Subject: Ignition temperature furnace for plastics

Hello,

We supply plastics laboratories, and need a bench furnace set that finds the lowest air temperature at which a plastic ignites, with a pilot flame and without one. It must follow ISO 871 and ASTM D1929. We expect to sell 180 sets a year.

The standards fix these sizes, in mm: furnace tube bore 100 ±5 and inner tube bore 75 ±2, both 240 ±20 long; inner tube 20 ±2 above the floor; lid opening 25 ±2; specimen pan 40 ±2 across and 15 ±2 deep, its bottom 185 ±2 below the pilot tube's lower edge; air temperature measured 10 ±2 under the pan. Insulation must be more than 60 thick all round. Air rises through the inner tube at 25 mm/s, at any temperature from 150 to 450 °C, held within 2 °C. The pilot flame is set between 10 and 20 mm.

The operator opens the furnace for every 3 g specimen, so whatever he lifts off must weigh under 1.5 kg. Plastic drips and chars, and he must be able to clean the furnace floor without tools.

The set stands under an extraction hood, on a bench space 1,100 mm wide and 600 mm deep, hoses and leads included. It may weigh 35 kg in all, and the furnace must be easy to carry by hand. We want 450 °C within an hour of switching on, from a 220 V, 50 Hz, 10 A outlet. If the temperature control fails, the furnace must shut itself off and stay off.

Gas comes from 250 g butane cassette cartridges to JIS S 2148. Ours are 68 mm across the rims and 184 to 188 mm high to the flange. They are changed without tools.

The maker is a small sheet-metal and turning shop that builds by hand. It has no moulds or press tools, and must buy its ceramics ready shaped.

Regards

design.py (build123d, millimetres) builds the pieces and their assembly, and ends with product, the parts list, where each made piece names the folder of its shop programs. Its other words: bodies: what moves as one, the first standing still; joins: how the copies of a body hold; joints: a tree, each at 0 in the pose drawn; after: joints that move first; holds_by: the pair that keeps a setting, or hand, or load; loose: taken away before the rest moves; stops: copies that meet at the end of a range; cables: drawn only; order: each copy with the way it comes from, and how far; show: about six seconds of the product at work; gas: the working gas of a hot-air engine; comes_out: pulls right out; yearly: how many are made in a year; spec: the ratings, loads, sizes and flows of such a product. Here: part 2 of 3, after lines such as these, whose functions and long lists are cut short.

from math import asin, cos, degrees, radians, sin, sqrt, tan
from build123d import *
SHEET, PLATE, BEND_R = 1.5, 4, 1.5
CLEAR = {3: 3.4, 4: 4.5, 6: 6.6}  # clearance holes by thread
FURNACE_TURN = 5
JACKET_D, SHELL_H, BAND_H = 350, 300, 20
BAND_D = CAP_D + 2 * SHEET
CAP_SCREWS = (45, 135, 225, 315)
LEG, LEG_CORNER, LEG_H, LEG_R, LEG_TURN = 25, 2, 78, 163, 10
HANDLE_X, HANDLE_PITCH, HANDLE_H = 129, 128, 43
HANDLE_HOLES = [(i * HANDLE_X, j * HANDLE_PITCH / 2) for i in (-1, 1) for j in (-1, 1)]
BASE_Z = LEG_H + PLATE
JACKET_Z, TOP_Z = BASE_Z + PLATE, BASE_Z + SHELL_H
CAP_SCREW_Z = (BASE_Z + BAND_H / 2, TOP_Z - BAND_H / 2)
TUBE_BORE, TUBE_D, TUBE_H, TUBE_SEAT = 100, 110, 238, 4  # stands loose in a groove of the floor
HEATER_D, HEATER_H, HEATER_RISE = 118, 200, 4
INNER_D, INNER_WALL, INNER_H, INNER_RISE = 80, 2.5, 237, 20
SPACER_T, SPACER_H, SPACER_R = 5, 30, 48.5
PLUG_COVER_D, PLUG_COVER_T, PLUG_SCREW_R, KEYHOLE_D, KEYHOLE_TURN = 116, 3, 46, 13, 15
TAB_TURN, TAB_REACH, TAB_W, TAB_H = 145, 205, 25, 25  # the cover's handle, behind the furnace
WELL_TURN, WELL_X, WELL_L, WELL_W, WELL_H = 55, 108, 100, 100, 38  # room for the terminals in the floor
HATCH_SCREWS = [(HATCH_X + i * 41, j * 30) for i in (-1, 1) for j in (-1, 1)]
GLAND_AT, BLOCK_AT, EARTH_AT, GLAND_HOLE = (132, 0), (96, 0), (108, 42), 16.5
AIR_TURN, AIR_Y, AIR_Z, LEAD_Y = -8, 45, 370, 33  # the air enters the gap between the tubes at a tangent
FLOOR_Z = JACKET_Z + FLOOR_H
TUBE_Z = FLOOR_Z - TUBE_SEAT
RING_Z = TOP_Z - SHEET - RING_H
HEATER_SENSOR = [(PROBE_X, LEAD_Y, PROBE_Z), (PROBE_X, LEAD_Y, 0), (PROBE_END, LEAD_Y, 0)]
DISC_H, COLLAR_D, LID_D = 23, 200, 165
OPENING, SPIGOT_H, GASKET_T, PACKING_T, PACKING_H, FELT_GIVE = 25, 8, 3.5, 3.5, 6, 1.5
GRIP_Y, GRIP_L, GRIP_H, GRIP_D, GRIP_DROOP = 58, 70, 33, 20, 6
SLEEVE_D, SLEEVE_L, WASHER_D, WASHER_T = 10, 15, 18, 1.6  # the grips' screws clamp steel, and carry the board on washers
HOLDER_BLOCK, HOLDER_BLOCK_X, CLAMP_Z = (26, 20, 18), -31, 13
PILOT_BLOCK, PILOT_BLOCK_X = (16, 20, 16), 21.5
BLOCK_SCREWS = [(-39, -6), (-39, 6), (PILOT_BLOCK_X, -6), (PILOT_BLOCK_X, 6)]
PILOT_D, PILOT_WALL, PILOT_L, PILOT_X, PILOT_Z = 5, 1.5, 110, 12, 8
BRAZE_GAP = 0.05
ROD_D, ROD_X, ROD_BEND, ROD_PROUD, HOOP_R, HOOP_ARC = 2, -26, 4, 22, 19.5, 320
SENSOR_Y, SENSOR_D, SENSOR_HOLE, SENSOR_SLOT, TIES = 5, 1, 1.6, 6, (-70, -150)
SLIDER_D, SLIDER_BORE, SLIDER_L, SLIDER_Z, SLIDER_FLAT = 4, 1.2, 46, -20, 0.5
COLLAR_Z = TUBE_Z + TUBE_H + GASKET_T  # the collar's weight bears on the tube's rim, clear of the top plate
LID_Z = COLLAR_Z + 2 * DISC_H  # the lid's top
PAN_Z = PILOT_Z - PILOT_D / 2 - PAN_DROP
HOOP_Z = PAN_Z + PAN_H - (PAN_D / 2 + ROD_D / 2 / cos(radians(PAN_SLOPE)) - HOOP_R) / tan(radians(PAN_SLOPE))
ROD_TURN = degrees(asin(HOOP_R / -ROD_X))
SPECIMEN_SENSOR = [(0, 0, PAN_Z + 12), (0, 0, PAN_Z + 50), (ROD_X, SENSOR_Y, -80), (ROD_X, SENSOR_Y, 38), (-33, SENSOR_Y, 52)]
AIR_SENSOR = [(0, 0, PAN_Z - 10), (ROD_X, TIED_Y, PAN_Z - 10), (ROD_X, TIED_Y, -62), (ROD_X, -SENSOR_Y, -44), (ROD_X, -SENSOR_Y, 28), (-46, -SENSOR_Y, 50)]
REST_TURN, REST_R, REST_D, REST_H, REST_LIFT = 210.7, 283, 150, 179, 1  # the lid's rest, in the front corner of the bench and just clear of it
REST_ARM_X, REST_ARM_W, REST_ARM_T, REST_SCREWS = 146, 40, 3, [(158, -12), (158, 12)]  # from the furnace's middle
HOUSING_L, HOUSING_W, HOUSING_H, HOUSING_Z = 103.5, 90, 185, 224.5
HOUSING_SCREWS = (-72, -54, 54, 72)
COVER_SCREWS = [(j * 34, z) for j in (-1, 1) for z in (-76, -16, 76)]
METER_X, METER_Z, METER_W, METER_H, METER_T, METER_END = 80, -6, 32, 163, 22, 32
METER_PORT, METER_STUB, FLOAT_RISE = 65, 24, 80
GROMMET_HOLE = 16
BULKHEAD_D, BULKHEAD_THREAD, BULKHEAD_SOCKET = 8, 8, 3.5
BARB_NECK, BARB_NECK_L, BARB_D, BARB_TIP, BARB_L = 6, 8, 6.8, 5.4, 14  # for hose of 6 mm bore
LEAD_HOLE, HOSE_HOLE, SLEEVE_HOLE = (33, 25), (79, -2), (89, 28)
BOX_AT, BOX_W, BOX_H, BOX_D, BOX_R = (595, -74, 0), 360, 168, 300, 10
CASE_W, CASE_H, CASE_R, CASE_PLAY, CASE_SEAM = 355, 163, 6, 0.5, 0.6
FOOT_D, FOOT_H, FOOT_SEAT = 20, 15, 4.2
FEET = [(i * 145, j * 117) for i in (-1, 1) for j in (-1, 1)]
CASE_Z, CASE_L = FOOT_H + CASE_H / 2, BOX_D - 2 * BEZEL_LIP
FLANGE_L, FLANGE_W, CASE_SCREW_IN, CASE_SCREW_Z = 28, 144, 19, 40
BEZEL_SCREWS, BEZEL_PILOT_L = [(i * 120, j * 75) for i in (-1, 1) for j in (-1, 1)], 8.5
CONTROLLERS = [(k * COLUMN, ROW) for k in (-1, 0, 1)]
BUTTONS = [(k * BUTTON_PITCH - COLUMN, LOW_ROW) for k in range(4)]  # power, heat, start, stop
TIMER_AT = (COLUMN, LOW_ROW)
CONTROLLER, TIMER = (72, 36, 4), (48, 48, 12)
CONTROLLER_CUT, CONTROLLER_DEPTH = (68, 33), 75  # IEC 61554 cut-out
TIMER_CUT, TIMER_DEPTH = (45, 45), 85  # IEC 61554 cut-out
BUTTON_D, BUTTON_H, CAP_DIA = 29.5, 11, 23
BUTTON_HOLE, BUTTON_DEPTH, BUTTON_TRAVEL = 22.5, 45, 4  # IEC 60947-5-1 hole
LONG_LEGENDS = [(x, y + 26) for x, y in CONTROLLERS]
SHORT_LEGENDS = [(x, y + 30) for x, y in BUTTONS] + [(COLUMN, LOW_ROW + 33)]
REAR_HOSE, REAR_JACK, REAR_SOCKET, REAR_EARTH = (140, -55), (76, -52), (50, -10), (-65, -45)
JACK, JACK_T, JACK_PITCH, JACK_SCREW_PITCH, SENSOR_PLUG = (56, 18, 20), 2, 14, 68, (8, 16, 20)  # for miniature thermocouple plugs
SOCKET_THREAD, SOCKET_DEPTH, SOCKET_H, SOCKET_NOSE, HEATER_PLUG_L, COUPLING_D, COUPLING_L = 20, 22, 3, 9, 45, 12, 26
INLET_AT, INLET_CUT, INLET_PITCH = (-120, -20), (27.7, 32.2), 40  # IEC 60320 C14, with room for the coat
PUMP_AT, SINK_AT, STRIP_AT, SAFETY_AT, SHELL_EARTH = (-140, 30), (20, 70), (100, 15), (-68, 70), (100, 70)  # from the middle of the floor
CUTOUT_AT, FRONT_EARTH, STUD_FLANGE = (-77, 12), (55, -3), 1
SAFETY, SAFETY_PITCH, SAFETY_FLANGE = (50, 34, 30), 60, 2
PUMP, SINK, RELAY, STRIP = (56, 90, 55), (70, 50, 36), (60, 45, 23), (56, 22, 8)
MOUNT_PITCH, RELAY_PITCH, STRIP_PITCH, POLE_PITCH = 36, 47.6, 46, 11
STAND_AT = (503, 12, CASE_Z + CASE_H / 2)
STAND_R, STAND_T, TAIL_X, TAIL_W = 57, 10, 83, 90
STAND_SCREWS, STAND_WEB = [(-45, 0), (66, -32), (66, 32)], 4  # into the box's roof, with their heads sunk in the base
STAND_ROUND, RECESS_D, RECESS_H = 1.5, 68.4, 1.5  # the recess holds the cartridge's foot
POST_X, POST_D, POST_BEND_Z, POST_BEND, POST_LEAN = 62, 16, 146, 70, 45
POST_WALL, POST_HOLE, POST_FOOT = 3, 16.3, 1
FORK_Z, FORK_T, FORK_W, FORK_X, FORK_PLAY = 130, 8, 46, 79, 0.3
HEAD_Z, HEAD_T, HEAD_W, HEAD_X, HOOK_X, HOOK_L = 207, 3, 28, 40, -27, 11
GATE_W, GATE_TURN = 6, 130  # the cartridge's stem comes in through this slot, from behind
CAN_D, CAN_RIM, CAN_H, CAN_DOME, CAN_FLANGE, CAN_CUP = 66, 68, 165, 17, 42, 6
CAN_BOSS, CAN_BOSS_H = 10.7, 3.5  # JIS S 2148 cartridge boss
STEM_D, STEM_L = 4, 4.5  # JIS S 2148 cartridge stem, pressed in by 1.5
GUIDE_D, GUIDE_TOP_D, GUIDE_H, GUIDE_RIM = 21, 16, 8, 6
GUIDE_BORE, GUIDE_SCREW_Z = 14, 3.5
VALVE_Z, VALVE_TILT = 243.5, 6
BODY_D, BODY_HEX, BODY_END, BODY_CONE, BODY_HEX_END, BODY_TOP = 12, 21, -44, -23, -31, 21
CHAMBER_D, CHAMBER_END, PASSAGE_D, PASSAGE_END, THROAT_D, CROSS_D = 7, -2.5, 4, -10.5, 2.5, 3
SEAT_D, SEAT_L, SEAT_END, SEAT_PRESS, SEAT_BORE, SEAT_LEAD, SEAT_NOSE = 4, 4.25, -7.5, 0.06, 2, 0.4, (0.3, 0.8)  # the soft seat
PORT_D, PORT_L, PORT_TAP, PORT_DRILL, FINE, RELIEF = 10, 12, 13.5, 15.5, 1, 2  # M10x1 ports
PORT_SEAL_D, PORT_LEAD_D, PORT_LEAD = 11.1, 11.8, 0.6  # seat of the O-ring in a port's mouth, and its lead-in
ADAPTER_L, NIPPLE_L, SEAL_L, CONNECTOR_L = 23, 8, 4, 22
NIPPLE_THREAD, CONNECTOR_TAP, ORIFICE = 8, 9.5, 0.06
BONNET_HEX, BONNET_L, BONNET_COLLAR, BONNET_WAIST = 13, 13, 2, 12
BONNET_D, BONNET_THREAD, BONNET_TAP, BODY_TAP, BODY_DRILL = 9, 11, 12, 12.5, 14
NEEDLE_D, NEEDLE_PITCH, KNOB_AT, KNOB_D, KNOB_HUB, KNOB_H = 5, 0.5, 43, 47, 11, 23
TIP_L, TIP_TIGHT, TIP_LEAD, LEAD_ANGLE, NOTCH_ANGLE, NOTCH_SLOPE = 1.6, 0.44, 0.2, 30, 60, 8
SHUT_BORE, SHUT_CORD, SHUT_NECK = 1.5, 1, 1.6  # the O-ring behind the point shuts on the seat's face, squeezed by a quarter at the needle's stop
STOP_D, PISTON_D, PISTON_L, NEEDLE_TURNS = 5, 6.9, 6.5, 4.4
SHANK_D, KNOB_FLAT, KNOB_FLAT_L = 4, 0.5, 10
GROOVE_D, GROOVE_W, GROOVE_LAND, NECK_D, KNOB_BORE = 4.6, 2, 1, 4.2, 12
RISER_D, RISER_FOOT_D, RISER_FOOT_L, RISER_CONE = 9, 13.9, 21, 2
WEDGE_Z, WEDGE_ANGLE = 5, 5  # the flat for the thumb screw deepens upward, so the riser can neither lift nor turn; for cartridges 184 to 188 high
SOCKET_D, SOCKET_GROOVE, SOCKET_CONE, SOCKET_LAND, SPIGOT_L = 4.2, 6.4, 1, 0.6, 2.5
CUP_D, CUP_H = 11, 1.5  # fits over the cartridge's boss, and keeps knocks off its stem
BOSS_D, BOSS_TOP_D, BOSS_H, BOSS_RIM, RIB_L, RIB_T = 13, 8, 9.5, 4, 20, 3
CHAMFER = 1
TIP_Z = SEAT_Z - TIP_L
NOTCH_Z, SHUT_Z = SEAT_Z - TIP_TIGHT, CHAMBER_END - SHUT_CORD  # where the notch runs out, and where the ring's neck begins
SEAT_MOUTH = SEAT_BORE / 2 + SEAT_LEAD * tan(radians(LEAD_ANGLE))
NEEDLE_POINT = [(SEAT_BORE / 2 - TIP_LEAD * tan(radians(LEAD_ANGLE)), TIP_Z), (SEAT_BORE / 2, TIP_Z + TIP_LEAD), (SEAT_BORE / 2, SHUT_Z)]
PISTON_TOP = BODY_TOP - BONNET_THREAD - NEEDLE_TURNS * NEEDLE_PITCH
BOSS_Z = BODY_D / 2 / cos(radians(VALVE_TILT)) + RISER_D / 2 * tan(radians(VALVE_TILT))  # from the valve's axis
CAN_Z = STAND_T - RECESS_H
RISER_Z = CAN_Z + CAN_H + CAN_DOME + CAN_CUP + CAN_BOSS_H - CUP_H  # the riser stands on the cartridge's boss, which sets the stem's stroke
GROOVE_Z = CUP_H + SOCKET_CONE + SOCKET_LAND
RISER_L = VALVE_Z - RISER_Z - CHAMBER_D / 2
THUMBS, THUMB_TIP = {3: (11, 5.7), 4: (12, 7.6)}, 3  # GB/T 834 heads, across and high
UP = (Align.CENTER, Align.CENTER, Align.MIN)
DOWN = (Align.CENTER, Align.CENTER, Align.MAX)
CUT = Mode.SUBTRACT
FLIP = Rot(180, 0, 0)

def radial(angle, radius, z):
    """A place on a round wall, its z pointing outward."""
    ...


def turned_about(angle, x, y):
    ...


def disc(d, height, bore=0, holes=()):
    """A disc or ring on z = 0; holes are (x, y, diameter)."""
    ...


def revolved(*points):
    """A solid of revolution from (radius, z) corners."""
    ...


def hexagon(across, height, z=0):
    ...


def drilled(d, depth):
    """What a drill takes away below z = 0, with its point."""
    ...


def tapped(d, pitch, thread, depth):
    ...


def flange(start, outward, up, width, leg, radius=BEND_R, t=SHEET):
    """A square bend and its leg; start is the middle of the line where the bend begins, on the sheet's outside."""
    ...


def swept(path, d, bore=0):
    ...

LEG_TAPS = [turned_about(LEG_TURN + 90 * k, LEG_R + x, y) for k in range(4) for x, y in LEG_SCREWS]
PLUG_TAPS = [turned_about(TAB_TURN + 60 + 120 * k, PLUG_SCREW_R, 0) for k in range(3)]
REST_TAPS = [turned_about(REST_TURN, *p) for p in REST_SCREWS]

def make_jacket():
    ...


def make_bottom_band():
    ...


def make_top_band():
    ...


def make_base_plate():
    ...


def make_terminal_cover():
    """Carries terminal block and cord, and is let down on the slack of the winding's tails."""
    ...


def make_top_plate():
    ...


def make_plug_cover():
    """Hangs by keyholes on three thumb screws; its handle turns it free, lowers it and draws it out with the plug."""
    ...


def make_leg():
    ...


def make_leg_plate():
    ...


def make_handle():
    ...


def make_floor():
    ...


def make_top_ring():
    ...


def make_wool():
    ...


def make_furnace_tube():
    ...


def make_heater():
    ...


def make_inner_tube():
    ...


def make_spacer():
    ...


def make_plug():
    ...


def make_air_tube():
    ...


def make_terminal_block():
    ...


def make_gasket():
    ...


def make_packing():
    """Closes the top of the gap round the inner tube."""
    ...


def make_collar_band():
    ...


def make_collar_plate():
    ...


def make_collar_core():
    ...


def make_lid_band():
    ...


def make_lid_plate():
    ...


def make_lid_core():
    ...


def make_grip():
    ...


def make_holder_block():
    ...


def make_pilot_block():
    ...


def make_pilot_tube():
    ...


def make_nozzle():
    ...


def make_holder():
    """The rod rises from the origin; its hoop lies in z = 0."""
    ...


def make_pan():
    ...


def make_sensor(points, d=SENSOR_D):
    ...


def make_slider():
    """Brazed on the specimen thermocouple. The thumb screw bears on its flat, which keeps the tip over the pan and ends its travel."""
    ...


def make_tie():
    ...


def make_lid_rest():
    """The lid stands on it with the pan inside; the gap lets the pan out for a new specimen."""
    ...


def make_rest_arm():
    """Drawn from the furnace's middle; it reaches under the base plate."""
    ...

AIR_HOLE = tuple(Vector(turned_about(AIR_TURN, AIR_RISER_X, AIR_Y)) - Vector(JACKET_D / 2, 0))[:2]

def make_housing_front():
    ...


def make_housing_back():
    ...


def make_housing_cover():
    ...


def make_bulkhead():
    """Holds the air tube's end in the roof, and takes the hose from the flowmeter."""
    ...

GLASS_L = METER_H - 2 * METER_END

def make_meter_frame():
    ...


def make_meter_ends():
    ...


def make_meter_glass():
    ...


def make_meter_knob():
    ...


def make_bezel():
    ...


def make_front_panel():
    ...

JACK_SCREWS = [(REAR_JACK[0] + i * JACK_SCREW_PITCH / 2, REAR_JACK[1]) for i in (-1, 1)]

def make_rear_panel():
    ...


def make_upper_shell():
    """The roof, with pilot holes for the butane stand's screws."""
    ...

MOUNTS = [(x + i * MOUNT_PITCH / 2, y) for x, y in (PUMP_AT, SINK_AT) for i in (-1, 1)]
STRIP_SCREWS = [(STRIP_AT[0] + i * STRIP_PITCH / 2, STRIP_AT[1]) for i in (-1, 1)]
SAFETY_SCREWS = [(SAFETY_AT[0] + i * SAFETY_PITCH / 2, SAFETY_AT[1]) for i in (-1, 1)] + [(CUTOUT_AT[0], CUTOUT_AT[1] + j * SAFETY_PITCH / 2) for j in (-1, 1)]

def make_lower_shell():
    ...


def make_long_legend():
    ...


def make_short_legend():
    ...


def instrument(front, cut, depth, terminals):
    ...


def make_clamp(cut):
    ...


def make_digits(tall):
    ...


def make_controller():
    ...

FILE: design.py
def make_timer():
    with BuildPart() as timer:
        add(instrument(TIMER, TIMER_CUT, TIMER_DEPTH, 6))
        with Locations((0, -9, TIMER[2])):
            Box(37, 19, 2, mode=CUT)
            with GridLocations(6.5, 0, 5, 1):
                Box(4, 6, 2)  # preset wheels
            with GridLocations(6.5, 13, 5, 2):
                Box(4, 2.5, 3)  # their keys
    return timer.part


def make_timer_display():
    with BuildPart() as display:
        Box(TIMER[0] - 3, 19, 1, align=UP)
        with Locations((0, 0, 1)):
            Box(31, 13, 1, mode=CUT)
    return display.part

def make_timer_cover():
    with BuildPart() as cover:
        Box(TIMER[0] + 3, TIMER[1] + 3, TIMER[2] + 6, align=UP)
        fillet(cover.edges().filter_by(Axis.Z) + cover.edges().group_by(Axis.Z)[-1], 1.5)
        with Locations((0, 0, 4)), GridLocations(0, 34, 1, 2):
            Box(TIMER[0] + 7, 4, 5)  # catches
        Box(*TIMER[:2], TIMER[2] + 4.5, align=UP, mode=CUT)
    return cover.part


def make_button():
    with BuildPart() as button:
        Cylinder(BUTTON_D / 2, BUTTON_H, align=UP)
        fillet(button.edges().sort_by(Axis.Z)[-1], 2.2)
        Cylinder(11, 18, align=DOWN)
        Box(18, 12, BUTTON_DEPTH - 5, align=DOWN)
        with GridLocations(12, 0, 2, 1):
            Box(0.8, 6.3, BUTTON_DEPTH, align=DOWN)
        with Locations((0, 0, BUTTON_H)):
            Hole(CAP_DIA / 2 + 0.15, 6 + BUTTON_TRAVEL)
    return button.part


def make_button_cap():
    with BuildPart() as cap:
        with Locations((0, 0, BUTTON_H)):
            Cylinder(CAP_DIA / 2, 6, align=DOWN)
        fillet(cap.edges().sort_by(Axis.Z)[-1], 0.8)
    return cap.part


# Parts inside the box and on its back
INLET_TABS = {"live": (-7, 3), "neutral": (7, 3), "earth": (0, 7)}


def make_inlet():
    with BuildPart() as inlet:
        with BuildSketch():
            RectangleRounded(31, 36, 2)
            SlotOverall(INLET_PITCH + 10, 10)
        extrude(amount=3)
        with BuildSketch():
            RectangleRounded(INLET_CUT[0] - 0.6, INLET_CUT[1] - 0.6, 2.3)
        extrude(amount=-24)
        with Locations((0, 5, 3)):
            Box(24.6, 16.6, 16.5, align=DOWN, mode=CUT)
        with Locations((0, -10, 3)):
            Box(23, 7, 2, mode=CUT)  # fuse drawer
        with Locations(*INLET_TABS.values()):
            Box(0.8, 6.3, 32, align=DOWN)
        with Locations((0, 0, 3)), GridLocations(INLET_PITCH, 0, 2, 1):
            CounterSinkHole(CLEAR[3] / 2, SUNK_HEAD / 2, counter_sink_angle=90)
    return inlet.part


def make_jack():
    with BuildPart() as jack:
        Box(JACK_SCREW_PITCH + 10, JACK[1] + 8, JACK_T, align=UP)
        Box(*JACK, align=DOWN)
        with Locations((0, 0, -JACK[2])), GridLocations(JACK_PITCH, 8, 4, 2):
            Cylinder(2, 2, align=DOWN)  # terminal screws
        with GridLocations(JACK_SCREW_PITCH, 0, 2, 1):
            Hole(CLEAR[3] / 2)
    return jack.part


def make_sensor_plugs():
    with BuildPart() as plugs:
        with GridLocations(JACK_PITCH, 0, 4, 1):
            Box(*SENSOR_PLUG, align=UP)
        chamfer(plugs.edges().filter_by(Axis.X).group_by(Axis.Z)[-1], 3)
    return plugs.part


def make_socket():
    with BuildPart() as socket:
        Cylinder(13, SOCKET_H, align=UP)
        Cylinder(SOCKET_THREAD / 2, SOCKET_H + SOCKET_NOSE, align=UP)
        Cylinder(SOCKET_THREAD / 2, SOCKET_DEPTH - 8, align=DOWN)
        with PolarLocations(5.5, 3):
            Cylinder(1.5, SOCKET_DEPTH, align=DOWN)
    return socket.part


def make_heater_plug():
    return revolved((0, SOCKET_NOSE + 1), (SOCKET_THREAD / 2, SOCKET_NOSE + 1), (SOCKET_THREAD / 2, 0), (13, 0), (13, 12), (10.5, 12), (10.5, 34), (7, 38), (7, HEATER_PLUG_L), (0, HEATER_PLUG_L))


def make_coupling():
    with BuildPart() as coupling:
        add(hexagon(14, 4))
        Cylinder(COUPLING_D / 2, 8, align=DOWN)
        add(revolved((0, 0), (BARB_NECK / 2, 0), (BARB_NECK / 2, COUPLING_L - 6), (BARB_D / 2, COUPLING_L - 6), (BARB_TIP / 2, COUPLING_L), (0, COUPLING_L)))
        mirror(coupling.part & Cylinder(BARB_D / 2, COUPLING_L, align=UP, mode=Mode.PRIVATE), Plane.XY)
        Hole(2)
    return coupling.part


def make_pump():
    _, length, height = PUMP
    with BuildPart() as pump:
        Box(*PUMP, align=UP)
        fillet(pump.edges().filter_by(Axis.Z), 6)
        with Locations(Pos(0, length / 2, height / 2) * Rot(-90, 0, 0)):
            Cylinder(3.5, 14, align=UP)  # outlet
            Cylinder(2, 28, mode=CUT)
        with Locations((0, 25, height)):
            Hole(4, 3)  # intake
        with Locations((0, -30, height)), GridLocations(12, 0, 2, 1):
            Box(0.8, 6.3, 8, align=UP)
        with GridLocations(MOUNT_PITCH, 0, 2, 1):
            Cylinder(2, 9, align=UP, mode=CUT)
    return pump.part


def make_sink():
    with BuildPart() as sink:
        Box(*SINK, align=UP)
        with Locations((0, 0, SINK[2] / 2)), GridLocations(8.5, 0, 8, 1):
            Box(6.5, SINK[1], SINK[2] - 16, mode=CUT)
        with GridLocations(MOUNT_PITCH, 0, 2, 1):
            Cylinder(2, 8, align=UP, mode=CUT)
        with Locations((0, 0, SINK[2])), GridLocations(RELAY_PITCH, 0, 2, 1):
            Hole(2, 8)
    return sink.part


def make_relay():
    with BuildPart() as relay:
        Box(*RELAY, align=UP)
        with Locations((0, 0, 3)), GridLocations(RELAY[0], 0, 2, 1):
            Box(23, 10, RELAY[2], align=UP, mode=CUT)
        with Locations((0, 0, 15)), GridLocations(RELAY_PITCH, 25.4, 2, 2):
            Box(13, 11, RELAY[2], align=UP, mode=CUT)
            Cylinder(3.5, 3, align=UP)  # terminal screws
        with GridLocations(RELAY_PITCH, 0, 2, 1):
            Hole(CLEAR[4] / 2)
    return relay.part


def make_module(pairs):
    """The flanged case of the safety relay and of the thermal cut-out."""
    with BuildPart() as relay:
        Box(*SAFETY, align=UP)
        Box(SAFETY_PITCH + 8, 14, SAFETY_FLANGE, align=UP)
        with GridLocations(30 / (pairs - 1), 18, pairs, 2):
            Box(0.8, 6.3, SAFETY[2] + 10, align=UP)
        with GridLocations(SAFETY_PITCH, 0, 2, 1):
            Hole(CLEAR[4] / 2)
    return relay.part


def make_strip():
    with BuildPart() as strip:
        Box(*STRIP, align=UP)
        with GridLocations(POLE_PITCH, 0, 4, 1):
            Box(1.5, STRIP[1], 15, align=UP)
        with GridLocations(POLE_PITCH, 11, 3, 2):
            Cylinder(3.5, STRIP[2] + 3, align=UP)
        with GridLocations(STRIP_PITCH, 0, 2, 1):
            Hole(CLEAR[3] / 2)
    return strip.part


def make_foot():
    return revolved((2.15, 0), (FOOT_D / 2, 0), (FOOT_D / 2 - 1.5, -FOOT_H), (4.5, -FOOT_H), (4.5, -FOOT_SEAT), (2.15, -FOOT_SEAT))


# Butane stand: the origin is under the cartridge, on the box
def make_stand_base():
    with BuildPart() as base:
        with BuildSketch() as outline:
            Circle(STAND_R)
            Rectangle(TAIL_X, TAIL_W, align=(Align.MIN, Align.CENTER))
            fillet(outline.vertices().group_by(Axis.X)[-1], 14)
            fillet(outline.vertices().filter_by(lambda v: 0 < v.X < STAND_R), 40)
            with Locations((POST_X, 0)):
                Circle(POST_HOLE / 2, mode=CUT)
            with Locations(*STAND_SCREWS):
                Circle(CLEAR[4] / 2, mode=CUT)
        extrude(amount=STAND_T)
        fillet(base.faces().sort_by(Axis.Z)[-1].outer_wire().edges(), STAND_ROUND)
        with Locations((0, 0, STAND_T)):
            Hole(RECESS_D / 2, RECESS_H)
        with Locations(*[(*p, STAND_T) for p in STAND_SCREWS]):
            Hole(5, STAND_T - STAND_WEB)
    return base.part


def post_path():
    """The post's centre line before its top is cut level."""
    with BuildLine(Plane.XZ) as path:
        Line((0, POST_FOOT), (0, POST_BEND_Z))
        bend = JernArc((0, POST_BEND_Z), (0, 1), POST_BEND, POST_LEAN)
        PolarLine(bend @ 1, 2 * POST_D, 90 + POST_LEAN)
    return Wire(path.edges())


def make_post():
    with BuildPart() as post:
        add(swept(post_path(), POST_D, POST_D - 2 * POST_WALL))
        split(bisect_by=Plane.XY.offset(HEAD_Z), keep=Keep.BOTTOM)
    return post.part


def make_fork():
    with BuildPart() as fork:
        with BuildSketch() as outline:
            Rectangle(FORK_X, FORK_W, align=(Align.MIN, Align.CENTER))
            fillet(outline.vertices().group_by(Axis.X)[-1], 10)
            Circle(CAN_D / 2 + FORK_PLAY, mode=CUT)
            fillet(outline.vertices().group_by(Axis.X)[0], 1.5)
            with Locations((POST_X, 0)):
                Circle(POST_HOLE / 2, mode=CUT)
        extrude(amount=FORK_T)
    return fork.part


def make_head_plate():
    start = HOOK_X + 2 * HEAD_T
    with BuildPart() as head:
        with BuildSketch() as outline:
            with Locations((start, 0)):
                Rectangle(HEAD_X - start, HEAD_W, align=(Align.MIN, Align.CENTER))
            fillet(outline.vertices().group_by(Axis.X)[-1], 10)
            Circle(GUIDE_BORE / 2 + 0.3, mode=CUT)
            SlotCenterPoint(turned_about(GATE_TURN, HEAD_W / 2, 0), (0, 0), GATE_W, mode=CUT)
        extrude(amount=HEAD_T)
        add(flange((start, 0, HEAD_T), (-1, 0, 0), (0, 0, -1), HEAD_W, HOOK_L, HEAD_T, HEAD_T))
    return head.part


def make_guide():
    """The riser slides in it, and is locked from behind."""
    with BuildPart() as guide:
        add(revolved((GUIDE_BORE / 2, 0), (GUIDE_D / 2, 0), (GUIDE_D / 2, GUIDE_RIM), (GUIDE_TOP_D / 2, GUIDE_H), (GUIDE_BORE / 2, GUIDE_H)))
        with Locations(radial(90, GUIDE_D / 2, GUIDE_SCREW_Z)):
            Hole(2, GUIDE_D / 2)
    return guide.part


def make_can():
    with BuildPart() as can:
        with Locations((0, 0, 2)):
            Cylinder(CAN_D / 2, CAN_H - 5, align=UP)
    return can.part

def make_can_ends():
    top = CAN_H + CAN_DOME + CAN_CUP
    with BuildPart() as ends:
        with Locations((0, 0, CAN_H)):
            Cylinder(27, CAN_DOME, align=UP)
        fillet(ends.edges().sort_by(Axis.Z)[-1], 13)
        Cylinder(CAN_RIM / 2, 2, align=UP)
        for d, z in ((CAN_RIM, CAN_H), (32, top - 3), (CAN_FLANGE, top)):
            with Locations((0, 0, z)):
                Cylinder(d / 2, 3, align=DOWN)
        with Locations((0, 0, CAN_H + CAN_DOME)):
            Cylinder(16, 5, align=DOWN)
        with Locations((0, 0, top)):
            Cylinder(CAN_BOSS / 2, CAN_BOSS_H, align=UP)
        with Locations((0, 0, top + CAN_BOSS_H + STEM_L)):
            Cylinder(STEM_D / 2, STEM_L, align=DOWN)
            Hole(1, 6)
    return ends.part


# Needle valve
def male_end(d, length, neck=RELIEF, pitch=FINE):
    """Corners of a male thread that rises from a shoulder at z = 0, with its relief and lead."""
    root = d / 2 - 0.65 * pitch
    return [(root, 0), (root, neck), (d / 2, neck), (d / 2, length - 0.65 * pitch), (root, length)]


def port():
    with BuildPart() as part:
        add(tapped(PORT_D, FINE, PORT_TAP, PORT_DRILL))
        Cylinder(PORT_SEAL_D / 2, RELIEF, align=DOWN)
        Cone(PORT_SEAL_D / 2, PORT_LEAD_D / 2, PORT_LEAD, align=DOWN)
    return part.part


def make_valve_body():
    corner = BODY_HEX / sqrt(3) + 0.1
    with BuildPart() as body:
        add(revolved((0, BODY_END), (BODY_HEX / 2, BODY_END), (corner, BODY_END + CHAMFER), (corner, BODY_HEX_END), (BODY_D / 2, BODY_CONE), (BODY_D / 2, BODY_TOP), (0, BODY_TOP)))
        add(hexagon(BODY_HEX, BODY_TOP - BODY_END, BODY_END), mode=Mode.INTERSECT)
        with Locations((0, 0, BODY_TOP)):
            Hole(CHAMBER_D / 2 - 0.1, BODY_TOP - CHAMBER_END)
            Hole(CHAMBER_D / 2, BODY_TOP - CHAMBER_END - 1)
            add(tapped(BONNET_D, FINE, BODY_TAP, BODY_DRILL), mode=CUT)
            Hole(SEAT_D / 2, BODY_TOP - SEAT_END)
            Hole(THROAT_D / 2)
        with Locations(Pos(0, 0, BODY_END) * FLIP):
            add(port(), mode=CUT)
            add(drilled(PASSAGE_D, PASSAGE_END - BODY_END), mode=CUT)
        with Locations(Rot(0, 90 - VALVE_TILT, 0)):
            Hole(CROSS_D / 2)
    return body.part


def make_seat():
    """Pressed down to the shoulder in the body, which closes its reamed bore by as much as the fit is tight, so that it grips and centres the point."""
    r, bore = (SEAT_D + SEAT_PRESS) / 2, SEAT_BORE / 2
    return revolved((bore, 0), (r - SEAT_NOSE[0], 0), (r, SEAT_NOSE[1]), (r, SEAT_L), (SEAT_MOUTH, SEAT_L), (bore, SEAT_L - SEAT_LEAD))


WEDGE = Pos(0, RISER_FOOT_D / 2, WEDGE_Z) * Rot(WEDGE_ANGLE, 0, 0)

def make_riser():
    r, socket = RISER_FOOT_D / 2, SOCKET_D / 2
    with BuildPart() as riser:
        add(revolved((CROSS_D / 2, CUP_H + STEM_L), (socket, CUP_H + STEM_L), (socket, CUP_H + SOCKET_CONE), (socket + SOCKET_CONE, CUP_H), (CUP_D / 2, CUP_H), (CUP_D / 2, 0),
                     (r - CHAMFER / 2, 0), (r, CHAMFER), (r, RISER_FOOT_L), (RISER_D / 2, RISER_FOOT_L + RISER_CONE), (RISER_D / 2, RISER_L), (CROSS_D / 2, RISER_L)))
        with Locations(Pos(0, 0, VALVE_Z - RISER_Z) * Rot(0, 90 + VALVE_TILT, 0)):
            Cylinder(BODY_D / 2, 2 * RISER_D, mode=CUT)  # saddle for the valve's body
        with Locations((0, 0, GROOVE_Z)):
            Cylinder(SOCKET_GROOVE / 2, GROOVE_W, align=UP, mode=CUT)
        with Locations(WEDGE):
            Box(RISER_FOOT_D, r, RISER_FOOT_L, align=(Align.CENTER, Align.MIN, Align.MIN), mode=CUT)
    return riser.part


def make_boss():
    """Closes the top of the cross hole."""
    spigot = CROSS_D / 2 - BRAZE_GAP
    return revolved((0, -SPIGOT_L), (spigot, -SPIGOT_L), (spigot, 0), (RISER_D / 2, 0), (BOSS_D / 2, CHAMFER), (BOSS_D / 2, BOSS_RIM), (BOSS_TOP_D / 2, BOSS_H), (0, BOSS_H))


def make_rib():
    """Drawn from the valve's axis; it lies on the body and leans on the boss."""
    foot = [(-x, BODY_D / 2 / cos(radians(VALVE_TILT)) + x * tan(radians(VALVE_TILT))) for x in (RIB_L, BOSS_D / 2)]
    with BuildPart() as rib:
        with BuildSketch():
            Polygon(*foot, (-BOSS_D / 2, BOSS_Z + BOSS_RIM), (-BOSS_TOP_D / 2, BOSS_Z + BOSS_H), (-RIB_L / 2, BOSS_Z + BOSS_H), align=None)
        extrude(amount=RIB_T / 2, both=True)
    return rib.part


def make_needle():
    piston, end = PISTON_TOP - PISTON_L, KNOB_AT + KNOB_BORE
    with BuildPart() as needle:
        add(revolved((0, TIP_Z), *NEEDLE_POINT, (SHUT_NECK / 2, SHUT_Z), (SHUT_NECK / 2, CHAMBER_END), (STOP_D / 2, CHAMBER_END), (STOP_D / 2, piston), (PISTON_D / 2, piston), (PISTON_D / 2, PISTON_TOP),
                     (NEEDLE_D / 2, PISTON_TOP), (NEEDLE_D / 2, KNOB_AT - 0.5), (SHANK_D / 2, KNOB_AT), (SHANK_D / 2, end), (0, end)))
        for z, d in ((piston + GROOVE_LAND, GROOVE_D), (PISTON_TOP, NECK_D)):
            with Locations((0, 0, z)):
                add(disc(PISTON_D + 1, GROOVE_W, d), mode=CUT)
        with Locations((0, SHANK_D / 2, end)):
            Box(SHANK_D, 2 * KNOB_FLAT, KNOB_FLAT_L, align=DOWN, mode=CUT)  # flat for the knob's set screw
        with BuildSketch(Pos(0, SEAT_BORE / 2, NOTCH_Z) * Rot(-NOTCH_SLOPE, 0, 0)):
            Polygon((0, 0), *[turned_about(k * NOTCH_ANGLE / 2, 0, SEAT_BORE / 4) for k in (-1, 1)], align=None)
        extrude(amount=TIP_L, both=True, mode=CUT)  # metering notch
    return needle.part


def fitting(across, length, thread_d, thread_l):
    """A chamfered hexagon below z = 0 with a male thread above it."""
    flat, corner = across / 2, across / sqrt(3) + 0.1
    with BuildPart() as part:
        add(revolved((0, -length), (flat, -length), (corner, CHAMFER - length), (corner, -CHAMFER), (flat, 0), *male_end(thread_d, thread_l), (0, thread_l)))
        add(hexagon(across, length + thread_l, -length), mode=Mode.INTERSECT)
    return part.part


def make_bonnet():
    with BuildPart() as bonnet:
        add(fitting(BONNET_HEX, BONNET_L, BONNET_D, BONNET_THREAD))
        with Locations((0, 0, -BONNET_COLLAR - RELIEF)):
            add(disc(2 * BONNET_HEX, RELIEF, BONNET_WAIST), mode=CUT)
        Hole(NEEDLE_D / 2)
        with Locations(Pos(0, 0, -BONNET_L) * FLIP):
            add(drilled(NEEDLE_D + 0.2, BONNET_L + BONNET_THREAD - BONNET_TAP), mode=CUT)
    return bonnet.part


def make_adapter():
    with BuildPart() as adapter:
        add(fitting(BODY_HEX, ADAPTER_L, PORT_D, PORT_L))
        Hole(PASSAGE_D / 2)
        with Locations(Pos(0, 0, -ADAPTER_L) * FLIP):
            add(port(), mode=CUT)
    return adapter.part


def make_nipple():
    with BuildPart() as nipple:
        add(fitting(13, NIPPLE_L, PORT_D, NIPPLE_THREAD))
        Cylinder(PORT_D / 2, NIPPLE_L + SEAL_L + NIPPLE_THREAD, align=DOWN)
        Hole(PASSAGE_D / 2)
        with Locations((0, 0, -NIPPLE_L / 2)):
            add(disc(PASSAGE_D, 0.5, ORIFICE))  # passes 8 g an hour at most, a flame of 100 W
    return nipple.part


def make_connector():
    with BuildPart() as connector:
        add(hexagon(14, 11, -11))
        add(revolved((0, -11), (5.5, -11), (6.5, -13), (6.5, -16), (4, -CONNECTOR_L), (2, -CONNECTOR_L), (2.4, -CONNECTOR_L - 6), (1.8, -CONNECTOR_L - 10), (0, -CONNECTOR_L - 10)))
        Hole(PORT_D / 2, CONNECTOR_TAP)
        Hole(1.25)
    return connector.part


def make_knob():
    with BuildPart() as knob:
        with BuildSketch(Plane.XY.offset(KNOB_HUB)) as star:
            Circle(KNOB_D / 2)
            with PolarLocations(0.56 * KNOB_D, 6, 30):
                Circle(0.17 * KNOB_D, mode=CUT)
            fillet(star.vertices(), 2)
        extrude(amount=KNOB_H - KNOB_HUB)
        fillet(knob.edges().group_by(Axis.Z)[-1], 1.5)
        Cylinder(10, KNOB_HUB, align=UP)
        Cylinder(SHANK_D / 2 + 0.02, KNOB_BORE + 1, align=UP, mode=CUT)
        with Locations(radial(90, 10, KNOB_HUB / 2)):
            Hole(1.5, 10)
    return knob.part


# Standard parts
HEADS = {2.9: (5.5, 2.4), 3: (5.6, 2.4), 3.5: (6.6, 2.9), 4: (8, 3.1), 4.2: (8, 3.5), 6: (10.5, 3.3)}
NUTS = {3: (5.5, 2.4), 4: (7, 3.2), 8: (13, 4), 12: (17, 4), 16: (19, 2.8), 20: (24, 3), 22: (26, 5)}
SUNK_HEAD, LOCK_T, TAG_T = 6.72, 0.5, 0.8


def make_screw(d, length):
    across, height = HEADS[d]
    with BuildPart() as screw:
        Cylinder(across / 2, height, align=UP)
        fillet(screw.edges().sort_by(Axis.Z)[-1], 0.65 * height)
        Cylinder(d / 2, length, align=DOWN)
        with Locations((0, 0, height)), PolarLocations(0, 2, angular_range=180):
            Box(0.8 * d, 0.2 * d, height, mode=CUT)
    return screw.part


def make_socket_screw(length, head=0):
    """M3: a cap screw, or without a head a set screw."""
    with BuildPart() as screw:
        Cylinder(1.5, length, align=DOWN)
        if head:
            Cylinder(2.75, head, align=UP)
        add(hexagon(2.5 if head else 1.5, 1.5, head - 1.5), mode=CUT)
    return screw.part


def make_thumb_screw(d, length):
    across, height = THUMBS[d]
    with BuildPart() as screw:
        with BuildSketch(Plane.XY.offset(height)):
            Circle(across / 2)
            with PolarLocations(across / 2, 24):
                Circle(0.3, mode=CUT)
        extrude(amount=-0.4 * height)
        Cylinder(d, 0.6 * height, align=UP)
        add(revolved((0, 0), (d / 2, 0), (d / 2, 1 - length), (THUMB_TIP / 2, -length), (0, -length)))
    return screw.part


def make_sunk_screw(length):
    """M3, with its origin on top of the head."""
    with BuildPart() as screw:
        add(revolved((0, 0), (SUNK_HEAD / 2, 0), (1.5, 1.5 - SUNK_HEAD / 2), (1.5, -length), (0, -length)))
        add(hexagon(2, 1.1, -1.1), mode=CUT)
    return screw.part


def make_weld_stud():
    return revolved((0, 0), (2.75, 0), (2.75, STUD_FLANGE), (2, STUD_FLANGE), (2, 8), (0, 8))


def make_nut(d):
    with BuildPart() as nut:
        add(hexagon(*NUTS[d]))
        Hole(d / 2)
    return nut.part


def make_gland():
    with BuildPart() as gland:
        add(hexagon(19, 3.5))
        add(revolved((0, -8), (8, -8), (8, 0), (7.6, 3.5), (7.6, 5.5), (10.6, 5.5), (10.6, 19), (7.6, 25), (0, 25)))
        Hole(4)
    return gland.part


def make_grommet():
    r, groove, lip = 6, GROMMET_HOLE / 2, GROMMET_HOLE / 2 + 2
    return revolved((r, 2), (lip, 2), (lip, 0), (groove, 0), (groove, -SHEET), (lip, -SHEET), (lip, -SHEET - 2), (r, -SHEET - 2))


def make_earth_tag():
    with BuildPart() as tag:
        add(disc(8.5, TAG_T, 4.3))
        with Locations((6, 0)):
            Box(5, 3.4, TAG_T, align=UP)
        with Locations(radial(0, 7.8, 2)):
            Cylinder(2.4, 10.5, align=UP)
    return tag.part


def make_o_ring(bore, cord=1.5):
    with BuildPart() as ring:
        Torus((bore + cord) / 2, cord / 2)
    return ring.part


# Places
FURNACE = Rot(0, 0, FURNACE_TURN)
WELL = FURNACE * Rot(0, 0, WELL_TURN) * Pos(0, 0, JACKET_Z)
AIR = FURNACE * Rot(0, 0, AIR_TURN) * Pos(0, 0, AIR_Z)
LID = Pos(0, 0, LID_Z)
HOUSING = FURNACE * Pos(JACKET_D / 2, 0, HOUSING_Z)
COVER = HOUSING * Location(Plane.YZ.offset(HOUSING_L))
METER = HOUSING * Pos(METER_X, -HOUSING_W / 2, METER_Z) * Rot(90, 0, 0)
MIDDLE = Pos(*BOX_AT) * Pos(0, BOX_D / 2, CASE_Z)
TRAY = MIDDLE * Pos(0, 0, -CASE_H / 2)
DECK = TRAY * Pos(0, 0, SHEET)
FRONT = MIDDLE * Pos(0, -CASE_L / 2) * Rot(90, 0, 0)
REAR = MIDDLE * Rot(0, 0, 180) * Pos(0, -CASE_L / 2) * Rot(90, 0, 0)
STAND = Pos(*STAND_AT)
VALVE = STAND * Pos(0, 0, VALVE_Z) * Rot(0, 90 + VALVE_TILT, 0)
CONNECTOR = VALVE * Pos(0, 0, BODY_END - ADAPTER_L - NIPPLE_L - SEAL_L)
PILOT_AT = LID * radial(0, PILOT_X, PILOT_Z)
RELAY_AT = DECK * Pos(*SINK_AT, SINK[2])
LEGS = [FURNACE * Rot(0, 0, LEG_TURN + 90 * k) * Pos(LEG_R, 0) for k in range(4)]
CAP_SCREW_AT = [FURNACE * radial(a, BAND_D / 2, z) for z in CAP_SCREW_Z for a in CAP_SCREWS]
SPACERS = [FURNACE * Rot(0, 0, 120 * k) * Pos(0, SPACER_T / 2, FLOOR_Z) * Rot(90, 0, 0) for k in range(3)]
CASE_SCREW_AT = [MIDDLE * Pos(0, j * (CASE_L / 2 - CASE_SCREW_IN)) * radial(a, CASE_W / 2, k * CASE_SCREW_Z) for k in (-1, 1) for j in (-1, 1) for a in (0, 180)]
EARTHS = [WELL * Pos(*EARTH_AT), REAR * Pos(*REAR_EARTH, -SHEET) * FLIP]  # z points into the furnace and the box
WELD_STUDS = [DECK * Pos(*SHELL_EARTH), MIDDLE * Pos(*SHELL_EARTH, CASE_H / 2 - SHEET) * FLIP, FRONT * Pos(*FRONT_EARTH, -SHEET) * FLIP]  # each painted piece has its own earth
TAGS = [e * Pos(0, 0, LOCK_T + NUTS[4][1]) for e in EARTHS] + [stud * Pos(0, 0, STUD_FLANGE) for stud in WELD_STUDS]
EARTH_WASHERS = EARTHS + [tag * Pos(0, 0, TAG_T) for tag in TAGS]
BOX_WASHERS = [DECK * Pos(*p) for p in FEET] + [DECK * Pos(*p, SAFETY_FLANGE) for p in SAFETY_SCREWS]
TERMINALS = WELL * Pos(0, 0, -PLATE)
GLAND = TERMINALS * Pos(*GLAND_AT, -PLATE) * FLIP  # z points out
PLUG_COVER = FURNACE * Rot(0, 0, TAB_TURN) * Pos(0, 0, BASE_Z - PLUG_COVER_T)
REST = FURNACE * Rot(0, 0, REST_TURN)  # x points from the furnace to the lid's rest
JACK_AT, SOCKET_AT, COUPLING = [REAR * Pos(*p) for p in (REAR_JACK, REAR_SOCKET, REAR_HOSE)]
CUTOUT = DECK * Pos(*CUTOUT_AT) * Rot(0, 0, 90)
AIR_PUMP = DECK * Pos(*PUMP_AT) * Rot(0, 0, 180)  # its outlet faces the front, which leaves room for the hose's loop
BULKHEAD = HOUSING * Pos(*AIR_HOLE, HOUSING_H / 2) * FLIP
GRIPS = [(0, -GRIP_Y), (0, GRIP_Y)]
GROMMETS = [HOUSING * Pos(*LEAD_HOLE, HOUSING_H / 2), *[HOUSING * Pos(*p, -HOUSING_H / 2) * FLIP for p in (HOSE_HOLE, SLEEVE_HOLE)]]
SENSOR_LOCK = LID * Pos(ROD_X, SENSOR_Y) * radial(90, SLIDER_D / 2 - SLIDER_FLAT + 6, CLAMP_Z)
LOCK_Z = HEAD_Z + HEAD_T + GUIDE_SCREW_Z
HEAD_LOCK = STAND * radial(90, RISER_FOOT_D / 2 - (LOCK_Z - THUMB_TIP / 2 - RISER_Z - WEDGE_Z) * tan(radians(WEDGE_ANGLE)) + 10, LOCK_Z)

if __name__ == "__main__":
    def spread(piece, places):
        return [place * piece for place in places]

    def on(frame, points, z=0, turn=Location()):
        return [frame * Pos(*p, z) * turn for p in points]

    assembly = Compound(children=[
        FURNACE * Pos(0, 0, BASE_Z) * make_base_plate(),  # Base plate-1
        FURNACE * Pos(0, 0, BASE_Z) * make_bottom_band(),  # Bottom band-1
        FURNACE * Pos(0, 0, JACKET_Z) * make_jacket(),  # Jacket-1
        FURNACE * Pos(0, 0, TOP_Z - SHEET) * make_top_plate(),  # Top plate-1
        FURNACE * Pos(0, 0, TOP_Z - BAND_H) * make_top_band(),  # Top band-1
        *spread(make_screw(4.2, 9.5), CAP_SCREW_AT),  # Cap screw
        *spread(make_leg(), LEGS),  # Leg
        *spread(make_leg_plate(), [leg * Pos(0, 0, LEG_H) for leg in LEGS]),  # Leg plate
        *spread(make_screw(4, 8), on(FURNACE, LEG_TAPS, LEG_H, FLIP)),  # Leg screw
        *spread(make_handle(), on(FURNACE, [(-HANDLE_X, 0), (HANDLE_X, 0)], TOP_Z)),  # Handle
        *spread(make_screw(6, 12), on(FURNACE, HANDLE_HOLES, TOP_Z - SHEET, FLIP)),  # Handle screw

        FURNACE * Pos(0, 0, JACKET_Z) * make_floor(),  # Floor board-1
        FURNACE * Pos(0, 0, TUBE_Z) * make_furnace_tube(),  # Furnace tube-1
        FURNACE * Pos(0, 0, FLOOR_Z + HEATER_RISE) * make_heater(),  # Heater-1
        AIR * make_sensor(HEATER_SENSOR, 1.5),  # Heater thermocouple-1
        FURNACE * Pos(0, 0, FLOOR_Z) * make_wool(),  # Insulation-1
        FURNACE * Pos(0, 0, RING_Z) * make_top_ring(),  # Top ring-1
        Pos(0, 0, FLOOR_Z + INNER_RISE) * make_inner_tube(),  # Inner tube-1
        *spread(make_spacer(), SPACERS),  # Spacer block
        Pos(0, 0, BASE_Z) * make_plug(),  # Inspection plug-1
        PLUG_COVER * make_plug_cover(),  # Plug cover-1
        *spread(make_thumb_screw(4, 8), on(FURNACE, PLUG_TAPS, BASE_Z - PLUG_COVER_T, FLIP)),  # Plug screw
        AIR * make_air_tube(),  # Air tube-1
        BULKHEAD * make_bulkhead(),  # Bulkhead-1
        BULKHEAD * Pos(0, 0, SHEET) * make_nut(BULKHEAD_D),  # Bulkhead nut-1
        TERMINALS * make_terminal_cover(),  # Terminal cover-1
        *spread(make_screw(4, 8), on(TERMINALS, HATCH_SCREWS, -PLATE, FLIP)),  # Terminal cover screw
        TERMINALS * Pos(*BLOCK_AT) * make_terminal_block(),  # Heater terminal block-1
        TERMINALS * Pos(*BLOCK_AT, 5) * make_screw(3, 8),  # Terminal block screw-1
        *spread(make_screw(4, 16), [e * Pos(0, 0, -t) * FLIP for e, t in zip(EARTHS, (PLATE, SHEET))]),  # Earth stud
        *spread(make_weld_stud(), WELD_STUDS),  # Weld stud
        *spread(disc(8, LOCK_T, 4.3), EARTH_WASHERS),  # Lock washer
        *spread(make_nut(4), [washer * Pos(0, 0, LOCK_T) for washer in EARTH_WASHERS]),  # Earth nut
        *spread(make_earth_tag(), TAGS),  # Earth tag
        GLAND * make_gland(),  # Cable gland-1
        GLAND * Pos(0, 0, -PLATE) * FLIP * make_nut(16),  # Gland nut-1

        Pos(0, 0, TUBE_Z + TUBE_H) * make_gasket(),  # Gasket-1
        Pos(0, 0, COLLAR_Z + DISC_H - SHEET - PACKING_H) * make_packing(),  # Packing-1
        Pos(0, 0, COLLAR_Z) * make_collar_core(),  # Collar core-1
        Pos(0, 0, COLLAR_Z) * make_collar_band(),  # Collar band-1
        Pos(0, 0, COLLAR_Z + DISC_H - SHEET) * make_collar_plate(),  # Collar plate-1
        LID * Pos(0, 0, -DISC_H) * make_lid_core(),  # Lid core-1
        LID * Pos(0, 0, -DISC_H) * make_lid_band(),  # Lid band-1
        LID * Pos(0, 0, -SHEET) * make_lid_plate(),  # Lid plate-1
        *spread(make_grip(), on(LID, GRIPS)),  # Lid grip
        *spread(disc(SLEEVE_D, SLEEVE_L, 6.4), on(LID, GRIPS, -SHEET, FLIP)),  # Grip sleeve
        *spread(disc(WASHER_D, WASHER_T, 6.4), on(LID, GRIPS, -SHEET - SLEEVE_L, FLIP)),  # Grip washer
        *spread(make_screw(6, 25), on(LID, GRIPS, -SHEET - SLEEVE_L - WASHER_T, FLIP)),  # Grip screw
        LID * make_holder_block(),  # Holder block-1
        LID * make_pilot_block(),  # Pilot block-1
        *spread(make_screw(3, 6), on(LID, BLOCK_SCREWS, -SHEET, FLIP)),  # Block screw
        LID * radial(0, ROD_X + ROD_D / 2 + 8, CLAMP_Z) * make_socket_screw(8, 3),  # Rod clamp screw-1
        LID * Pos(PILOT_BLOCK_X, 0, PILOT_Z + PILOT_D / 2 + 5) * make_socket_screw(5),  # Pilot set screw-1
        PILOT_AT * make_pilot_tube(),  # Pilot tube-1
        PILOT_AT * make_nozzle(),  # Pilot nozzle-1
        LID * Pos(ROD_X, 0, HOOP_Z) * Rot(0, 0, ROD_TURN) * make_holder(),  # Holder rod-1
        LID * Pos(0, 0, PAN_Z) * make_pan(),  # Specimen pan-1
        LID * make_sensor(SPECIMEN_SENSOR),  # Specimen thermocouple-1
        LID * make_sensor(AIR_SENSOR),  # Air thermocouple-1
        LID * Pos(ROD_X, SENSOR_Y, SLIDER_Z) * make_slider(),  # Sensor slider-1
        SENSOR_LOCK * make_thumb_screw(3, 6),  # Sensor thumb screw-1
        LID * Pos(ROD_X, -SENSOR_Y) * radial(-90, SENSOR_D / 2 + 5, CLAMP_Z) * make_socket_screw(5),  # Sensor set screw-1
        *spread(make_tie(), [LID * Pos(ROD_X, 0, z) for z in TIES]),  # Tie wire
        REST * Pos(REST_R, 0, REST_LIFT) * Rot(0, 0, 100) * make_lid_rest(),  # Lid rest-1
        REST * Pos(0, 0, BASE_Z - REST_ARM_T) * make_rest_arm(),  # Rest arm-1
        *spread(make_thumb_screw(4, 8), on(FURNACE, REST_TAPS, BASE_Z - REST_ARM_T, FLIP)),  # Rest screw
        HOUSING * make_housing_front(),  # Housing front-1
        HOUSING * make_housing_back(),  # Housing back-1
        COVER * make_housing_cover(),  # Housing cover-1
        *spread(make_screw(4.2, 9.5), [HOUSING * radial(0, SHEET, z) for z in HOUSING_SCREWS]),  # Housing screw
        *spread(make_screw(2.9, 6.5), on(COVER, COVER_SCREWS, SHEET)),  # Cover screw
        *spread(make_grommet(), GROMMETS),  # Grommet
        METER * make_meter_frame(),  # Flowmeter frame-1
        METER * make_meter_ends(),  # Flowmeter ends-1
        METER * make_meter_glass(),  # Flowmeter glass-1
        METER * Pos(0, 2 - GLASS_L / 2, METER_T / 2) * Sphere(2.5),  # Flowmeter float-1
        METER * Pos(0, -METER_PORT, METER_T) * make_meter_knob(),  # Flowmeter knob-1
        *spread(make_nut(12), on(METER, [(0, -METER_PORT), (0, METER_PORT)], -SHEET, FLIP)),  # Flowmeter nut
        TRAY * make_lower_shell(),  # Lower shell-1
        MIDDLE * Pos(0, 0, CASE_H / 2) * FLIP * make_upper_shell(),  # Upper shell-1
        FRONT * make_front_panel(),  # Front panel-1
        REAR * make_rear_panel(),  # Rear panel-1
        *spread(make_bezel(), [FRONT, REAR]),  # Bezel
        *spread(make_screw(2.9, 9.5), on(FRONT, BEZEL_SCREWS, -SHEET, FLIP) + on(REAR, BEZEL_SCREWS, -SHEET, FLIP)),  # Bezel screw
        *spread(make_screw(3.5, 9.5), CASE_SCREW_AT),  # Case screw
        *spread(make_foot(), on(TRAY, FEET)),  # Rubber foot
        *spread(make_screw(4, 10), on(TRAY, FEET, -FOOT_SEAT, FLIP)),  # Foot screw
        *spread(disc(8, LOCK_T, 4.3), BOX_WASHERS + on(TRAY, MOUNTS, 0, FLIP)),  # Box washer
        *spread(make_nut(4), [washer * Pos(0, 0, LOCK_T) for washer in BOX_WASHERS]),  # Box nut
        *spread(make_long_legend(), on(FRONT, LONG_LEGENDS)),  # Long legend plate
        *spread(make_short_legend(), on(FRONT, SHORT_LEGENDS)),  # Short legend plate
        *spread(make_controller(), on(FRONT, CONTROLLERS)),  # Temperature controller
        *spread(make_digits(12), on(FRONT * Pos(-3, 2), CONTROLLERS, CONTROLLER[2] - 0.5)),  # Controller digits
        *spread(make_clamp(CONTROLLER_CUT), on(FRONT, CONTROLLERS, -SHEET)),  # Controller clamp
        FRONT * Pos(*TIMER_AT) * make_timer(),  # Timer-1
        FRONT * Pos(*TIMER_AT, TIMER[2]) * Pos(0, 13) * make_timer_display(),  # Timer display-1
        FRONT * Pos(*TIMER_AT, TIMER[2] + 0.5) * Pos(0, 13) * make_digits(9),  # Timer digits-1
        FRONT * Pos(*TIMER_AT) * make_timer_cover(),  # Timer cover-1
        FRONT * Pos(*TIMER_AT, -SHEET) * make_clamp(TIMER_CUT),  # Timer clamp-1
        *spread(make_button(), on(FRONT, BUTTONS[:2])),  # Latching switch
        *spread(make_button_cap(), on(FRONT, BUTTONS[:2])),  # Latching switch cap
        *spread(make_button(), on(FRONT, BUTTONS[2:])),  # Timer button
        FRONT * Pos(*BUTTONS[2]) * make_button_cap(),  # Start cap-1
        FRONT * Pos(*BUTTONS[3]) * make_button_cap(),  # Stop cap-1
        *spread(make_nut(22), on(FRONT, BUTTONS, -SHEET, FLIP)),  # Button nut
        REAR * Pos(*INLET_AT) * make_inlet(),  # Mains inlet-1
        *spread(make_sunk_screw(8), on(REAR * Pos(*INLET_AT), [(-INLET_PITCH / 2, 0), (INLET_PITCH / 2, 0)], 3)),  # Inlet screw
        *spread(make_nut(3), on(REAR * Pos(*INLET_AT), [(-INLET_PITCH / 2, 0), (INLET_PITCH / 2, 0)], -SHEET, FLIP)),  # Inlet nut
        JACK_AT * make_jack(),  # Thermocouple jack-1
        JACK_AT * Pos(0, 0, JACK_T) * make_sensor_plugs(),  # Thermocouple plugs-1
        *spread(make_screw(3, 8), on(REAR, JACK_SCREWS, JACK_T)),  # Jack screw
        *spread(make_nut(3), on(REAR, JACK_SCREWS, -SHEET, FLIP)),  # Jack nut
        SOCKET_AT * make_socket(),  # Heater socket-1
        SOCKET_AT * Pos(0, 0, SOCKET_H) * make_heater_plug(),  # Heater plug-1
        SOCKET_AT * Pos(0, 0, -SHEET) * FLIP * make_nut(SOCKET_THREAD),  # Socket nut-1
        COUPLING * make_coupling(),  # Hose coupling-1
        COUPLING * Pos(0, 0, -SHEET) * FLIP * make_nut(COUPLING_D),  # Coupling nut-1
        AIR_PUMP * make_pump(),  # Air pump-1
        DECK * Pos(*SINK_AT) * make_sink(),  # Heat sink-1
        *spread(make_screw(4, 8), on(TRAY, MOUNTS, -LOCK_T, FLIP) + on(TRAY, SAFETY_SCREWS, 0, FLIP)),  # Mounting screw
        DECK * Pos(*SAFETY_AT) * make_module(2),  # Safety relay-1
        CUTOUT * make_module(3),  # Thermal cut-out-1
        RELAY_AT * make_relay(),  # Solid state relay-1
        *spread(make_screw(4, 8), on(RELAY_AT, [(-RELAY_PITCH / 2, 0), (RELAY_PITCH / 2, 0)], 3)),  # Relay screw
        DECK * Pos(*STRIP_AT) * make_strip(),  # Terminal strip-1
        *spread(make_screw(3, 12), on(TRAY, STRIP_SCREWS, 0, FLIP)),  # Strip screw
        *spread(make_nut(3), on(DECK, STRIP_SCREWS, STRIP[2])),  # Strip nut
        STAND * make_stand_base(),  # Stand base-1
        *spread(make_screw(4.2, 9.5), on(STAND, STAND_SCREWS, STAND_WEB)),  # Stand screw
        STAND * Pos(POST_X, 0) * make_post(),  # Post-1
        STAND * Pos(0, 0, FORK_Z) * make_fork(),  # Fork-1
        STAND * Pos(0, 0, HEAD_Z) * make_head_plate(),  # Head plate-1
        STAND * Pos(0, 0, CAN_Z) * make_can(),  # Cartridge-1
        STAND * Pos(0, 0, CAN_Z) * make_can_ends(),  # Cartridge ends-1
        STAND * Pos(0, 0, RISER_Z) * make_riser(),  # Riser-1
        STAND * Pos(0, 0, HEAD_Z + HEAD_T) * make_guide(),  # Riser guide-1
        HEAD_LOCK * make_thumb_screw(4, 10),  # Riser set screw-1
        STAND * Pos(0, 0, RISER_Z + GROOVE_Z + GROOVE_W / 2) * make_o_ring(4),  # Stem O-ring-1
        VALVE * Pos(0, 0, PISTON_TOP - PISTON_L + GROOVE_LAND + GROOVE_W / 2) * make_o_ring(4.5),  # Needle O-ring-1
